**Background**

Builders of small pick-and-place and ejecting machines need a short push-pull actuator that fits where an ordinary air cylinder is too long. Their tooling must not turn as it moves, and there is often no room for a separate guide. We want a compact, double-acting, non-rotating pneumatic cylinder of the flat "pancake" kind. We expect to sell 1,200 a year.

**Goals**

- Stroke 3/4 in (19.05 mm) between positive stops.
- Theoretical push 391 N at 100 psi and 783 N at 200 psi; pull at least 300 N at 100 psi.
- Lift 21 kg straight along the axis at 80 psi, with a force margin of 1.5.
- Run at 300 mm/s with light tooling and 50 mm/s with the full payload.
- Start unloaded at 15 psi.
- Hold the tooling against 0.1 N m about the axis, with no more than 1° of play each way.

**Constraints**

- No more than 70 mm from mounting face to tool face when retracted, inside a 56 mm circle, and no more than 350 g.
- Mounts from either end with four 6-32 socket screws on a 42.9 mm circle, heads sunk.
- Two 1/8 NPT ports on one side, midway between two mounting screws.
- Tooling bolts to two 8-32 threads 26.9 mm apart, in a line square to the ports.
- Filtered air without oil, 15 to 200 psi, from the customer's valve; -30 to +100 °C. The customer guides any side load.
- Factory cost no more than $60, with any special tooling paid back within the first year.

We are a mid-sized pneumatics firm with sawing, CNC milling and turning, grinding, a small press shop, moulding, and assembly and leak test. Regular suppliers cover castings, extrusions, forgings, plastics, laminates, plating, anodising, rubber goods, labels and standard hardware.

---

**Force first, then the rods**

The payload sets the bore. Lifting 21 kg takes 206 N, or 309 N with the margin of 1.5. At 80 psi (0.552 MPa) that needs 560 mm². A 1 in bore has 507 mm² and lifts only 19 kg. A 1-1/16 in bore (26.99 mm) has 572 mm², so it lifts 21.4 kg and pushes 394 N at 100 psi.

To stop rotation I compare a hexagonal rod with two round ones. A 6.35 mm hexagon with 0.055 mm of clearance bears near its corners, only 1.8 mm from the middle of each flat. That gives 0.0275/1.83, or 0.9° each way, with almost nothing left for wear, and it needs a special seal. Two round rods 10.72 mm apart give 0.0275/5.36, or 0.3°, and take ordinary O-rings. A separate guide rod beside the barrel would also hold the angle, but it needs a longer bar and carries no thrust. I choose two rods on one piston, tied outside by a tool bar.

The rods are 1/4 in. Two 3/8 in rods would cut the pull to 296 N at 100 psi, which fails. A 3/16 in rod would leave 0.3 mm of wall round an 8-32 thread; mine leaves 1.07 mm. Pull is then 509 mm² × 0.689 MPa = 351 N. The rods are 303 stainless, turned, tapped at both ends, ground to 6.30 mm and chromed to about 6.32 mm.

**A body that mounts from both ends**

A one-piece body would need a deep blind bore honed to size, and would fill the 22 mm between the heads with up to 85 g of aluminium. I use two round heads with a thin barrel between them, held by four 6-32 tie bolts. These sit on a 39.62 mm circle, turned 20° from the mounting screws. In the rear head this leaves 1.25 mm between neighbouring counterbores, below their chamfers.

The heads hold about 45 cm³ of metal: some 120 g in aluminium, but about 350 g in steel, which is the whole allowance. They are 6061-T6, anodised. Die casting would suit the shape, but if a pair of tools costs $20,000, that is $17 a cylinder in the first year, over a quarter of the cost target. So I turn them from bar and mill the holes.

The port thread settles the front head's thickness. Its chamfered mouth is 10.84 mm across, so a 12.7 mm head leaves 0.93 mm on each side. The rear head is 17.5 mm thick.

The barrel is phenolic laminate tube, wound on a polished mandrel. Its bore is used as wound, which saves the honing that a metal tube would need. The outside is turned to 30.42 mm. At 200 psi the hoop stress is 1.38 × 26.99/(2 × 1.72) = 11 MPa.

Tightened to 1.1 N m, the bolts pull about 1.57 kN each, 6.3 kN together. Air pushes the heads apart with 727 mm² × 1.38 MPa = 1.0 kN. The barrel's chamfered ends have only 76 mm² of face, so the full bolt load would put 83 MPa on them. Four aluminium spacers therefore set the distance between the heads. The barrel is 0.05 mm longer than its room, so it takes about 2 kN, or 26 MPa at its ends, and cannot rattle when new; its creep at 100 °C is to be tested.

**Sealing and feeding a short cylinder**

Each head seals on the barrel's outside with an O-ring near the mouth of its seat. The squeeze does not depend on the barrel's length, as it would with a face seal. The port ends 0.8 mm outside that groove. A 3 mm drilling runs on from the port's floor, under the end of the barrel and into the bore. About 5.5 mm² of it stays open, so at 300 mm/s the air moves at 572 × 300/5.5, or about 31 m/s.

The extended stop is inside, where the piston lands on the boss that holds the rod bushings in the front head. A stop across the piston's whole face would shut out the air that has to start it, so the boss is cut back at its sides. The retracted stop is outside: the tool bar lands on the front head while the piston is still 0.5 mm above the rear head's floor. A slotted pad on that floor would leave only 458 mm² open, or 253 N at 80 psi, short of the 309 N that the payload needs with its margin. A pad that left 560 mm² open would have only 12 mm² to take the shock. With the stop outside, the air has the piston's whole 572 mm². At 15 psi (0.103 MPa) that gives 59 N at the rear, and the 313 mm² open at the front gives 32 N. I estimate seal friction at 22 N.

**Guiding the moving part**

Each rod runs in a bought flanged bush of oil-soaked sintered bronze, pressed in from inside. The rod seal goes down the same hole first, and the bush closes its groove. The piston is the second bearing: both its lands stay in the barrel throughout the stroke, with 0.15 mm of clearance. It is 303 stainless, 13.8 mm long, which holds 7.6 mm rod seats, a web and the screws' countersinks.

At full extension the bushes and the middle of the piston are only 10 mm apart, while the tool face stands 38 mm beyond the bushes. A side load at the tool therefore puts about 4.8 times its own size on the bushes. That is the price of a short body, and why the customer must guide side loads.

**Joints that see the stop**

An 8-32 screw holds each end of each rod. At 2 N m it clamps with 2/(0.2 × 0.00417) = 2.4 kN. The extended stop pulls hardest on these joints: the air's push goes from the piston into the boss, but the payload runs on. If only the rods gave, at 305 kN/mm for the pair, 21 kg at 50 mm/s would pull with 0.05 × √(21 × 305 × 10⁶) = 4.0 kN, or 4.2 kN with its weight. That is 2.1 kN a rod, but torque scatter can leave only 1.8 kN of clamp, so the joints may open: the clamp has to be measured and the torque raised to suit. At the retracted stop the payload lands through the bar on the front head. On a rear mounting the spacers pass that blow on, about 3.8 kN, which adds 78 MPa at their ends. Retaining compound seals the screw holes in the piston.

The tool bar is 12.7 mm square 6061-T6, milled from bar. The tooling screws sit 8.1 mm outside the rods. If they carried the full 783 N, the bar would see 391 × 8.1 = 3.2 N m, about 21 MPa at the counterbores. A 9.5 mm square bar would see 87 MPa. It would bend more and so soften the shock to an estimated 3.1 kN, but even that would make nearly 350 MPa, above yield, and a broken bar could drop 21 kg on a hand. The 12.7 mm bar is stiffer, so I give it the full 4.2 kN: 2.1 kN × 8.1 mm = 17 N m, or 110 MPa, less than half of yield with no help from the tooling. Notches and fatigue are left out, and have to be worked out before release. The tooling screws may reach 12 mm into the bar; longer ones would strike the front head.

**Assembly and service**

The front head lies inner face up. Rod seals, bushes and barrel seal go in, then the rods. The piston is screwed and bonded to the rods while it rests on the boss, so the bushes set the rods' spacing. Barrel, rear head, spacers and tie bolts follow, then the bar and label. The bore, rods and seals are greased for life. There are no cables or sensors; two air lines from the customer's valve are the only connections. The bar comes off with two screws, and the tie bolts open the body for new piston and barrel seals. The rod seals are shut in behind the pressed bushes, so they are not meant to be changed.

**Check against the brief**

- Stroke: met, 19.05 mm between stops.
- Push and pull: met, 394 N and 351 N at 100 psi, and 789 N push at 200 psi, before friction and clear of the stops. From the extended stop the pull is only 216 N until the piston leaves the boss; if the buyer needs 300 N there too, the boss must be cut back further and its bush recesses opened to the supply air.
- Payload: force met before friction when pushing, 21.4 kg at 80 psi, also from the retracted stop, where the air starts the load with 316 N against the 309 N needed. Pulling lifts only 19.1 kg with the same margin, and only 11.7 kg from the extended stop, where the open 313 mm² gives 173 N. The buyer has still to say whether loads are lifted by pulling, and whether the 1.5 must hold after friction, which cuts it to 1.4 when pushing; either needs a larger bore. A loaded start from the retracted stop, and the shock at both stops, above all in the tool bar, are to be tested.
- Speed: to be tested. There are no cushions. For the same impact energy as 21 kg at 50 mm/s, 300 mm/s allows about 0.5 kg of tooling.
- Starting at 15 psi: to be tested, as friction is an estimate.
- Play: met when new, 0.3° in the bushes and at most 0.16° more if the bar shifts in its rod seats. Wear is to be tested.
- Torque: met; 0.1 N m puts 9.3 N on each rod, or 0.2 MPa in its bush, which takes about 14 MPa.
- Size: met, 65.0 of 70 mm retracted and 50.6 of 56 mm across, label included.
- Mass: met, about 239 of 350 g: heads 120 g, piston 50 g, the rest just under 70 g.
- Mounting, ports and tooling threads: met, with four 6-32 screws on 42.9 mm, heads 0.3 mm deep at either end, 1/8 NPT ports midway between two, and 8-32 holes 26.9 mm apart.
- Oil-free air and temperature: to be tested, especially the nitrile seals when cold and the piston's lands, which have no wear band.
- Cost: not costed; the $60 and the payback of special tooling have still to be worked out. Bar stock without casting tools, an unhoned barrel and standard bushes, seals and screws serve it.

There is no brake, so a vertical load falls when the air is vented. I therefore make a pilot-operated check valve with a hand release, fitted by the customer at the port that holds the load up, a condition of vertical use. The data sheet must state it, and warn that the bar can crush a finger against the front head.

design.py (build123d, millimetres) builds the pieces and their assembly, and ends with product, the parts list, where each made piece names the folder of its shop programs. Its other words: bodies: what moves as one, the first standing still; joins: how the copies of a body hold; joints: a tree, each at 0 in the pose drawn; stops: copies that meet at the end of a range; order: each copy with the way it comes from, and how far; show: about six seconds of the product at work; yearly: how many are made in a year; spec: the ratings, loads, sizes and flows of such a product; drives: what moves each axis; tools: tool points with their payload.

FILE: design.py
"""Twin-rod non-rotating pancake air cylinder: 1-1/16 in bore, 3/4 in stroke, double acting."""

from math import degrees, radians, tan

from build123d import *


IN = 25.4

# Cylinder
bore = 1.0625 * IN
stroke = 0.75 * IN
body_length = 2.06 * IN
pose = 0.01 * IN
edge = 0.2  # broken edges and hole mouths
lead_in = 0.3  # chamfer where one piece enters another
ramp_length, ramp_angle = 1.2, 20  # lead-in for an O-ring
ramp_rise = ramp_length * tan(radians(ramp_angle))

# Threads: major diameter, pitch, tap drill
no6_d, no6_pitch, no6_drill = 0.138 * IN, IN / 32, 2.7  # 6-32 UNC
no8_d, no8_pitch, no8_drill = 0.164 * IN, IN / 32, 3.45  # 8-32 UNC

# Ports: 1/8-27 NPT to ASME B1.20.1. A fitting is hand-tight 4.1 in, and fully made up three turns later at 6.92.
port_pitch, port_taper = IN / 27, 1 / 16
port_gauge_d, port_flank = 0.3736 * IN, 0.8 * port_pitch  # pitch diameter at the mouth; height of the thread
port_d, port_minor_d = port_gauge_d + port_flank, port_gauge_d - port_flank
port_level = 0.25 * IN  # from the head's inner face
port_thread, port_depth = 7, 7.9  # full thread, and the flat floor

# Internally lubricated nitrile O-rings: bore, cord; drawn round at their free size, not squeezed
piston_ring = (21.89, 2.62)  # AS568-118
rod_ring = (6.07, 1.78)  # AS568-010
barrel_ring = (29.87, 1.78)  # AS568-025
gland_width = 0.093 * IN  # for the 1.78 cord

# Both heads; depths count from the inner face
head_d = 1.99 * IN
front_t = 0.5 * IN
rear_t = 0.69 * IN
seat_d = 1.2 * IN
front_seat_depth, rear_seat_depth = 0.25 * IN, 0.32 * IN
seat_land = 0.7  # between the inner face and the barrel seal
seat_groove_d = 1.306 * IN
mount_circle, mount_angle = 1.69 * IN, 45  # four 6-32 socket screws mount the body from either end
tie_circle, tie_angle = 1.56 * IN, 65
bolt_count = 4
bolt_hole_d = 3.8
bolt_bore_d, bolt_bore_depth = 6.1, 0.15 * IN
feed_d, feed_length = 3, 5.5  # from the port's floor past the barrel's end
feed_drop = 0.7  # of the feed hole's axis below the seat's floor

# Front head
boss_d, boss_depth = 0.93 * IN, 3.1  # holds the bushings and stops the piston
boss_width, boss_relief = 0.45 * IN, 0.02 * IN  # its sides are cut back, so that air reaches the piston at the stop
rod_pitch = 0.422 * IN
rod_hole_d = 6.6
# Each rod seal is pushed straight down its bushing's seat, and springs into a machined groove that the bushing then closes.
rod_gland_d = 9.2
flange_seat_d, flange_seat_depth = 9.7, 1.25  # keeps the bushing's flange under the boss's face

# Rear head
floor_gap = 0.02 * IN  # left under the piston when the tool bar stops on the front head, so that air reaches all of it

# Barrel and spacers
spacer_d = 0.25 * IN
spacer_bore = 0.152 * IN
spacer_length = body_length - front_t - rear_t
barrel_d = seat_d - 0.06
# The tie bolts squeeze the barrel between the seats' floors, with about 2 kN, before the heads land on the spacers.
# The air pushes it endways with 210 N at most.
barrel_nip = 0.05  # matched to each set of spacers within 0.02
barrel_length = rear_seat_depth + spacer_length + front_seat_depth + barrel_nip

# Rod bushings: stock flanged bushes of oil-soaked sintered bronze, 1/4 x 5/16 x 1/4 in
bush_seat_d, bush_length = 5 / 16 * IN, 0.25 * IN
flange_d, flange_t = 3 / 8 * IN, 3 / 64 * IN
bush_d = bush_seat_d + 0.02  # press fit; the anodising adds 0.01 to it
bush_bore = 0.251 * IN  # pressed in on a mandrel that sizes it, which leaves the chromed rod 0.055

# Piston: both lands run in the barrel's bore over the whole stroke, and are the second bearing
piston_d = bore - 0.15
piston_length = rear_seat_depth - floor_gap + spacer_length + boss_depth - stroke  # holds rod seat, web and countersink
piston_land = 0.125 * IN  # between the rod side and the groove
piston_groove_d, piston_groove_width = 0.885 * IN, 0.14 * IN
piston_seat_depth = 0.3 * IN
screw_hole_d = 4.3
sink_d, sink_angle = 0.37 * IN, 82

# Tool bar
bar_length, bar_side = 1.44 * IN, 0.5 * IN  # its underside lands on the front head, and is the retracted stop
bar_seat_depth = 0.125 * IN
bar_bore_d, bar_bore_depth = 7.35, 0.17 * IN
tool_pitch = 1.06 * IN  # two 8-32 UNC holes for the tooling

# Rods
rod_fit_d = 0.25 * IN  # reamed seats in piston and bar: 0.03 of play at most, less than in the bushings
rod_d = rod_fit_d - 0.05  # as ground; the chrome adds 0.02
rod_length = piston_seat_depth + stroke + front_t - boss_depth + bar_seat_depth
rod_thread, rod_drill_depth = 0.36 * IN, 0.43 * IN
rod_ramp = 0.8  # passes the rod seal
drill_angle = 140

# Socket screws to ASME B18.3: thread, length, head diameter, key size, socket depth
tie_bolt = (no6_d, 1.75 * IN, 0.226 * IN, 7 / 64 * IN, 0.064 * IN)
bar_screw = (no8_d, 0.5 * IN, 0.27 * IN, 9 / 64 * IN, 0.077 * IN)
piston_screw = (no8_d, 0.5 * IN, 0.359 * IN, 3 / 32 * IN, 0.076 * IN)
flat_head_rim = 0.4
socket_mouth = 1.18  # countersink across a cap screw's socket, in key sizes

# Label, left blank
label_length, label_height, label_t, label_corner = 1.25 * IN, 0.31 * IN, 0.1, 0.8
label_angle = 3
label_wrap = degrees(label_length / (head_d / 2 + label_t / 2))

# Heights above the rear face
front_z = body_length - front_t
barrel_z = rear_t - rear_seat_depth - barrel_nip / 2
piston_z = rear_t - rear_seat_depth + floor_gap + pose
rod_z = piston_z + piston_length - piston_seat_depth
bar_z = body_length + pose
bush_z = front_z + boss_depth + flange_seat_depth - flange_t
rod_seal_z = bush_z + bush_length + gland_width / 2
flat_head_z = piston_z + (sink_d - piston_screw[2]) / 2 / tan(radians(sink_angle / 2))

STANDING = (Align.CENTER, Align.CENTER, Align.MIN)
HANGING = (Align.CENTER, Align.CENTER, Align.MAX)


def half_section(*corners):
    """A closed outline of (radius, z) corners, to revolve about Z."""
    with BuildSketch(Plane.XZ) as section:
        with BuildLine():
            Polyline(*corners, close=True)
        make_face()
    return section.sketch


def underside(z=0):
    """A face at height z that looks down; angles on it run the other way round."""
    return Plane((0, 0, z), x_dir=(1, 0, 0), z_dir=(0, 0, -1))


def chamfered_hole(d, depth=None, mouth=edge):
    CounterSinkHole(d / 2, d / 2 + mouth, depth, counter_sink_angle=90)


def head_section(thickness, seat_depth, *floor):
    """A head with its barrel seat, its seal groove and the corners of its floor, inward to the axis; the inner face is z = 0."""
    rim, seat, groove = head_d / 2, seat_d / 2, seat_groove_d / 2
    return half_section(
        (0, -thickness), (rim - edge, -thickness), (rim, edge - thickness), (rim, -edge), (rim - edge, 0),
        (seat + lead_in, 0), (seat, -lead_in), (seat, -seat_land), (groove, -seat_land),
        (groove, -seat_land - gland_width), (seat, -seat_land - gland_width), (seat, -seat_depth),
        *floor)


def feed_offset(seat_depth):
    """How far the feed hole lies off the port's axis."""
    return seat_depth + feed_drop - port_level


def cut_port(seat_depth):
    """A 1/8 NPT port toward +Y, its thread a plain cone at the major diameter, and the feed hole under the barrel's end."""
    with Locations(Plane((0, head_d / 2, -port_level), x_dir=(-1, 0, 0), z_dir=(0, 1, 0))):
        for d, depth in ((port_d, port_thread), (port_minor_d, port_depth)):
            Cone((d - port_taper * depth) / 2, d / 2, depth, align=HANGING, mode=Mode.SUBTRACT)
        Cone(port_minor_d / 2, port_d / 2 + lead_in, port_flank + lead_in, align=HANGING, mode=Mode.SUBTRACT)
        with Locations((0, -feed_offset(seat_depth))):
            Hole(feed_d / 2, port_depth + feed_length)


def cut_bolt_holes(thickness, circle, angle):
    """Four clearance holes through a head, counterbored at its outer face."""
    with PolarLocations(circle / 2, bolt_count, angle):
        chamfered_hole(bolt_hole_d)
    with Locations(underside(-thickness)), PolarLocations(circle / 2, bolt_count, -angle):
        chamfered_hole(bolt_bore_d, bolt_bore_depth)


def make_rear_head():
    with BuildPart() as head:
        revolve(head_section(rear_t, rear_seat_depth, (0, -rear_seat_depth)), Axis.Z)
        cut_bolt_holes(rear_t, mount_circle, mount_angle)
        cut_bolt_holes(rear_t, tie_circle, tie_angle)  # the tie bolts' heads lie in the rear face
        cut_port(rear_seat_depth)
    return head.part


def make_front_head():
    """Built inner face up like the rear head; it is turned over about Y in the assembly."""
    with BuildPart() as head:
        revolve(head_section(
            front_t, front_seat_depth,
            (boss_d / 2, -front_seat_depth), (boss_d / 2, -boss_depth), (0, -boss_depth)), Axis.Z)
        with BuildSketch(Plane.XY.offset(-boss_depth)):
            Circle(seat_d / 2 - lead_in)
            Rectangle(seat_d, boss_width, mode=Mode.SUBTRACT)
        extrude(amount=-boss_relief, mode=Mode.SUBTRACT)
        cut_bolt_holes(front_t, mount_circle, mount_angle)
        with PolarLocations(tie_circle / 2, bolt_count, 180 - tie_angle):
            chamfered_hole(no6_d)
        with Locations(underside(-front_t)), PolarLocations(tie_circle / 2, bolt_count, tie_angle - 180):
            chamfered_hole(no6_d)
        with Locations((0, 0, -boss_depth)), GridLocations(rod_pitch, 0, 2, 1):
            Hole(flange_seat_d / 2, flange_seat_depth)
            with Locations((0, 0, -flange_seat_depth)):
                chamfered_hole(bush_seat_d, bush_length - flange_t, lead_in)
        with Locations(underside(-front_t)), GridLocations(rod_pitch, 0, 2, 1):
            chamfered_hole(rod_hole_d)
        with Locations((0, 0, front_z - rod_seal_z)), GridLocations(rod_pitch, 0, 2, 1):
            Cylinder(rod_gland_d / 2, gland_width, mode=Mode.SUBTRACT)
        cut_port(front_seat_depth)
    return head.part


def make_barrel():
    inside, outside = bore / 2, barrel_d / 2
    with BuildPart() as barrel:
        revolve(half_section(
            (inside, ramp_length), (inside + ramp_rise, 0), (outside - ramp_rise, 0), (outside, ramp_length),
            (outside, barrel_length - ramp_length), (outside - ramp_rise, barrel_length),
            (inside + ramp_rise, barrel_length), (inside, barrel_length - ramp_length)), Axis.Z)
    return barrel.part


def make_spacer():
    with BuildPart() as spacer:
        Cylinder(spacer_d / 2, spacer_length, align=STANDING)
        chamfer(spacer.edges().filter_by(GeomType.CIRCLE), edge)
        with Locations(Plane.XY.offset(spacer_length), underside()):
            chamfered_hole(spacer_bore, mouth=lead_in)
    return spacer.part


def make_bushing():
    with BuildPart() as bushing:
        Cylinder(bush_d / 2, bush_length, align=STANDING)
        Cylinder(flange_d / 2, flange_t, align=STANDING)
        chamfer(bushing.edges().sort_by(Axis.Z)[-1], lead_in)
        with Locations(underside()):
            chamfered_hole(bush_bore, mouth=lead_in)
    return bushing.part


def make_piston():
    rim, root = piston_d / 2, piston_groove_d / 2
    groove_top = piston_length - piston_land
    groove_bottom = groove_top - piston_groove_width
    with BuildPart() as piston:
        revolve(half_section(
            (0, 0), (rim - lead_in, 0), (rim, lead_in), (rim, groove_bottom - edge), (rim - edge, groove_bottom),
            (root, groove_bottom), (root, groove_top), (rim - edge, groove_top), (rim, groove_top + edge),
            (rim, piston_length - lead_in), (rim - lead_in, piston_length), (0, piston_length)), Axis.Z)
        with Locations((0, 0, piston_length)), GridLocations(rod_pitch, 0, 2, 1):
            chamfered_hole(rod_fit_d, piston_seat_depth, lead_in)
        with Locations(underside()), GridLocations(rod_pitch, 0, 2, 1):
            CounterSinkHole(screw_hole_d / 2, sink_d / 2, counter_sink_angle=sink_angle)
    return piston.part


def make_rod():
    """Alike at both ends."""
    r, tip = rod_d / 2, rod_d / 2 - rod_ramp * tan(radians(ramp_angle))
    point = no8_drill / 2 / tan(radians(drill_angle / 2))
    end = [(0, rod_drill_depth + point), (no8_drill / 2, rod_drill_depth), (no8_drill / 2, rod_thread), (no8_d / 2, rod_thread),
           (no8_d / 2, 0), (tip, 0), (r, rod_ramp)]
    with BuildPart() as rod:
        revolve(half_section(*end, *[(x, rod_length - z) for x, z in reversed(end)]), Axis.Z)
    return rod.part


def make_tool_bar():
    with BuildPart() as bar:
        Box(bar_length, bar_side, bar_side, align=STANDING)
        chamfer(bar.edges(), edge)
        with Locations((0, 0, bar_side)), GridLocations(rod_pitch, 0, 2, 1):
            chamfered_hole(bar_bore_d, bar_bore_depth)
            Hole(screw_hole_d / 2)
        with Locations(underside()), GridLocations(rod_pitch, 0, 2, 1):
            chamfered_hole(rod_fit_d, bar_seat_depth, lead_in)
        with Locations(Plane.XY.offset(bar_side), underside()), GridLocations(tool_pitch, 0, 2, 1):
            chamfered_hole(no8_d, mouth=edge / 2)
    return bar.part


def make_label():
    """A blank film, wrapped round the front head's rim about -Y."""
    with BuildPart() as label:
        with BuildSketch(Plane.XZ.rotated((0, 0, -90 - label_wrap / 2))), Locations((head_d / 2 + label_t / 2, 0)):
            Rectangle(label_t, label_height)
        revolve(axis=Axis.Z, revolution_arc=label_wrap)
        fillet(label.edges().sort_by(SortBy.LENGTH)[:4], label_corner)
    return label.part


def make_cap_screw(d, length, head, key, socket):
    with BuildPart() as screw:
        Cylinder(head / 2, d, align=STANDING)
        chamfer(screw.edges().sort_by(Axis.Z)[-1], d / 12)
        Cylinder(d / 2, length, align=HANGING)
        chamfer(screw.edges().sort_by(Axis.Z)[0], d / 8)
        with BuildSketch(Plane.XY.offset(d)):
            RegularPolygon(key / 2, 6, major_radius=False)
        extrude(amount=-socket, mode=Mode.SUBTRACT)
        with Locations((0, 0, d)):
            CounterSinkHole(key / 4, key * socket_mouth / 2, socket, counter_sink_angle=120)
    return screw.part


def make_tie_bolt():
    return make_cap_screw(*tie_bolt)


def make_bar_screw():
    return make_cap_screw(*bar_screw)


def make_piston_screw():
    d, length, head, key, socket = piston_screw
    slope = tan(radians(sink_angle / 2))
    rim = head / 2 - flat_head_rim * slope
    with BuildPart() as screw:
        revolve(half_section(
            (0, 0), (rim, 0), (rim, -flat_head_rim), (d / 2, (d - head) / 2 / slope),
            (d / 2, d / 8 - length), (d / 2 - d / 8, -length), (0, -length)), Axis.Z)
        with BuildSketch():
            RegularPolygon(key / 2, 6, major_radius=False)
        extrude(amount=-socket, mode=Mode.SUBTRACT)
    return screw.part


def make_o_ring(inside, cord):
    with BuildPart() as ring:
        Torus((inside + cord) / 2, cord / 2)
    return ring.part


def make_piston_seal():
    return make_o_ring(*piston_ring)


def make_rod_seal():
    return make_o_ring(*rod_ring)


def make_barrel_seal():
    return make_o_ring(*barrel_ring)


if __name__ == "__main__":
    over = Rot(0, 180, 0)
    ties = PolarLocations(tie_circle / 2, bolt_count, tie_angle).locations
    rods = GridLocations(rod_pitch, 0, 2, 1).locations
    seal_depth = seat_land + gland_width / 2
    spacer, bolt, barrel_seal = make_spacer(), make_tie_bolt(), make_barrel_seal()
    bushing, rod_seal, rod = make_bushing(), make_rod_seal(), make_rod()
    flat_screw, cap_screw = make_piston_screw(), make_bar_screw()
    assembly = Compound(children=[
        Location((0, 0, rear_t)) * make_rear_head(),  # Rear head-1
        Location((0, 0, front_z)) * over * make_front_head(),  # Front head-1
        Location((0, 0, barrel_z)) * make_barrel(),  # Barrel-1
        Location((0, 0, rear_t - seal_depth)) * barrel_seal,  # Barrel seal-1
        Location((0, 0, front_z + seal_depth)) * barrel_seal,  # Barrel seal-2
        *[at * Pos(0, 0, rear_t) * spacer for at in ties],  # Spacer
        *[at * Pos(0, 0, bolt_bore_depth) * over * bolt for at in ties],  # Tie bolt
        *[at * Pos(0, 0, bush_z) * bushing for at in rods],  # Rod bushing
        *[at * Pos(0, 0, rod_seal_z) * rod_seal for at in rods],  # Rod seal
        Location((0, 0, front_z + front_t / 2), (0, 0, label_angle)) * make_label(),  # Label-1
        Location((0, 0, piston_z)) * make_piston(),  # Piston-1
        Location((0, 0, piston_z + piston_length - piston_land - piston_groove_width / 2)) * make_piston_seal(),  # Piston seal-1
        *[at * Pos(0, 0, rod_z) * rod for at in rods],  # Rod
        *[at * Pos(0, 0, flat_head_z) * over * flat_screw for at in rods],  # Piston screw
        Location((0, 0, bar_z)) * make_tool_bar(),  # Tool bar-1
        *[at * Pos(0, 0, bar_z + bar_side - bar_bore_depth) * cap_screw for at in rods],  # Bar screw
    ])


def copies(name, count):
    return [f"{name}-{k + 1}" for k in range(count)]


def thread(male, d, pitch, start, end):
    return {"male": male, "d": d, "pitch": pitch, "from": start, "to": end}


UP, DOWN = [0, 0, 1], [0, 0, -1]
ANODISED = "anodised aluminium"
most_bar = 13.8  # 200 psi
port = thread(False, port_d, port_pitch, [0, head_d / 2, -port_level], [0, head_d / 2 - port_thread, -port_level])
rated_push, peak_push = 391, 783  # newtons at 100 and 200 psi, before about 22 of seal friction

# Supply: filtered air at 1 to 13.8 bar from the user's five-port valve. The rear port extends the bar, the front port
# retracts it. The cylinder has no cables, boards, sensors or brake. Bore, rods and all five O-rings are greased for
# life with PTFE-filled grease, so the air needs no oil. Vertical use needs the user's pilot-operated check valve, with a
# hand release, at the port that holds the load up.
product = {
    "name": "Twin-rod non-rotating pancake air cylinder, 1-1/16 in bore x 3/4 in stroke",
    "yearly": 1200,
    "pieces": {
        "Rear head": {"folder": "rear_head", "material": "aluminium 6061-T6", "finish": ANODISED, "threads": [port]},
        "Front head": {"folder": "front_head", "material": "aluminium 6061-T6", "finish": ANODISED, "threads": [port]},
        "Barrel": {"folder": "barrel", "material": "phenolic laminate", "finish": "#6b7670 plastic"},
        "Spacer": {"folder": "spacer", "material": "aluminium 6061-T6", "finish": ANODISED},
        "Piston": {"folder": "piston", "material": "stainless steel 303", "finish": "stainless steel"},
        "Rod": {"folder": "rod", "material": "stainless steel 303", "finish": "chrome"},
        "Tool bar": {"folder": "tool_bar", "material": "aluminium 6061-T6", "finish": ANODISED},
        # The label is a self-adhesive film that is cut flat and bends as it is stuck on; here it is rolled to shape
        "Label": {"folder": "label", "material": "PET", "finish": "#d6d5dc plastic"},
        "Rod bushing": {"bought": "flanged sintered bronze bush 1/4 x 5/16 x 1/4 in, flange 3/8 x 3/64 in, SAE 841 with synthetic oil",
                        "material": "sintered bronze", "finish": "bronze"},
        "Tie bolt": {"bought": "socket head cap screw 6-32 UNC x 1-3/4, stainless", "material": "stainless steel 304", "finish": "stainless steel",
                     "threads": [thread(True, no6_d, no6_pitch, [0, 0, -IN], [0, 0, -tie_bolt[1]])]},
        "Bar screw": {"bought": "socket head cap screw 8-32 UNC x 1/2, stainless", "material": "stainless steel 304", "finish": "stainless steel",
                      "threads": [thread(True, no8_d, no8_pitch, [0, 0, 0], [0, 0, -bar_screw[1]])]},
        "Piston screw": {"bought": "countersunk socket screw 8-32 UNC x 1/2, alloy steel, zinc plated", "material": "alloy steel 42CrMo4", "finish": "zinc steel",
                         "threads": [thread(True, no8_d, no8_pitch, [0, 0, -no8_d], [0, 0, -piston_screw[1]])]},
        "Piston seal": {"bought": "ORING %gx%g" % piston_ring, "material": "rubber NBR", "finish": "black rubber"},
        "Rod seal": {"bought": "ORING %gx%g" % rod_ring, "material": "rubber NBR", "finish": "black rubber"},
        "Barrel seal": {"bought": "ORING %gx%g" % barrel_ring, "material": "rubber NBR", "finish": "black rubber"},
    },
    "bodies": {
        "body": ["Rear head-1", "Front head-1", "Barrel-1"],
        "slide": ["Piston-1", "Piston seal-1", "Tool bar-1", *copies("Rod", 2), *copies("Piston screw", 2), *copies("Bar screw", 2)],
    },
    "joins": [
        *[[bushing, "Front head-1", "press"] for bushing in copies("Rod bushing", 2)],
        # High-strength retaining compound, on faces primed with activator, fills each rod's seat over 6.5 of length: it
        # seals the screw hole, and holds the rod with about 4 N m when a bar screw is undone.
        *[[rod, "Piston-1", "glue"] for rod in copies("Rod", 2)],
        # 2 N m preloads each screw with 2.4 kN; at the extended stop the full payload pulls with 4.2 kN on the two together.
        *[[f"Piston screw-{k}", f"Rod-{k}", "glue"] for k in (1, 2)],  # the same compound, on thread and cone
        *[[f"Bar screw-{k}", f"Rod-{k}", "glue"] for k in (1, 2)],  # removable thread locker
        ["Label-1", "Front head-1", "glue"],
    ],
    "joints": [{"name": "stroke", "type": "slide", "on": "body", "moves": "slide", "at": [0, 0, body_length], "axis": UP, "range": [-pose, stroke - pose]}],
    "stops": [
        {"joint": "stroke", "at": -pose, "between": ["Tool bar-1", "Front head-1"]},
        {"joint": "stroke", "at": stroke - pose, "between": ["Piston-1", "Front head-1"]},
    ],
    "drives": [{"joint": "stroke", "by": ["Barrel-1", "Piston-1"], "rated": rated_push, "peak": peak_push, "speed": 300, "brake": False}],
    "tools": [{"on": "Tool bar-1", "at": [0, 0, bar_z + bar_side], "payload_kg": 21}],
    # The body is stacked up on the front head, which lies inner face up in a nest, and turned over for the bar. Two pins
    # of the nest stand through mounting holes and clock both heads.
    "order": [
        {"put": ["Front head-1"]},
        {"put": copies("Rod seal", 2), "from": DOWN, "travel": 15},
        {"put": copies("Rod bushing", 2), "from": DOWN, "travel": 15},
        {"put": ["Barrel seal-2"], "from": DOWN, "travel": 10},
        # The bushings are the rods' jig: the piston is screwed on while it lies against the boss, then drawn back to cure.
        # A jam screw in each rod's outer end takes the torque, so nothing grips the chrome.
        {"put": copies("Rod", 2), "from": DOWN, "travel": 25},
        {"group": "piston", "steps": [
            {"put": ["Piston-1"]},
            {"put": ["Piston seal-1"], "from": UP, "travel": 10}]},
        {"put": ["@piston"], "from": DOWN, "travel": 15},
        {"put": copies("Piston screw", 2), "from": DOWN, "travel": 20},
        {"put": ["Barrel-1"], "from": DOWN, "travel": 48},
        {"group": "rear head", "steps": [
            {"put": ["Rear head-1"]},
            {"put": ["Barrel seal-1"], "from": UP, "travel": 10}]},
        {"put": ["@rear head"], "from": DOWN, "travel": 20},
        # The barrel holds the heads apart, 0.5 short of home. One gripper slides a spacer in from the side and holds it
        # while its bolt is started; then all four are tightened crosswise to 1.1 N m.
        *[step for k, at in enumerate(PolarLocations(1, bolt_count, tie_angle), 1) for step in (
            {"put": [f"Spacer-{k}"], "from": list(at.position), "travel": 15},
            {"put": [f"Tie bolt-{k}"], "from": DOWN, "travel": 55})],
        # The bar is tightened with the rods retracted, so that the bushings set their spacing at this end too.
        {"put": ["Tool bar-1"], "from": UP, "travel": 10},
        {"put": copies("Bar screw", 2), "from": UP, "travel": 20},
        {"put": ["Label-1"], "from": [0, -1, 0], "travel": 15},
    ],
    "show": [
        {"move": {"stroke": stroke - pose}, "seconds": 1.2},
        {"move": {"stroke": stroke - pose}, "seconds": 0.5},
        {"move": {"stroke": -pose}, "seconds": 1.2},
        {"move": {"stroke": -pose}, "seconds": 0.5},
        {"move": {"stroke": stroke - pose}, "seconds": 0.8},
        {"move": {"stroke": stroke - pose}, "seconds": 0.5},
        {"move": {"stroke": 0}, "seconds": 0.8},
    ],
    "spec": {
        "size": [head_d, head_d, 2.56 * IN + pose],
        "grams": 295,
        "mates": [["Front head-1", "1/8 NPT"], ["Rear head-1", "1/8 NPT"], ["Front head-1", "PCD 42.9"], ["Rear head-1", "PCD 42.9"], ["Tool bar-1", "8-32"]],
        "flows": [
            {"of": "air", "bar": most_bar, "in": [0, head_d / 2 - 2, rear_t - port_level], "out": [0, 0, rear_t], "open": {"stroke": stroke - pose}, "bore": 2},
            {"of": "air", "bar": most_bar, "in": [0, head_d / 2 - 2, front_z + port_level], "out": [0, bore / 4, front_z], "open": {"stroke": -pose}, "bore": 2},
        ],
        "loads": [{"in": "Barrel-1", "bar": most_bar}, {"on": "Tool bar-1", "newtons": peak_push, "way": DOWN}],
    },
}
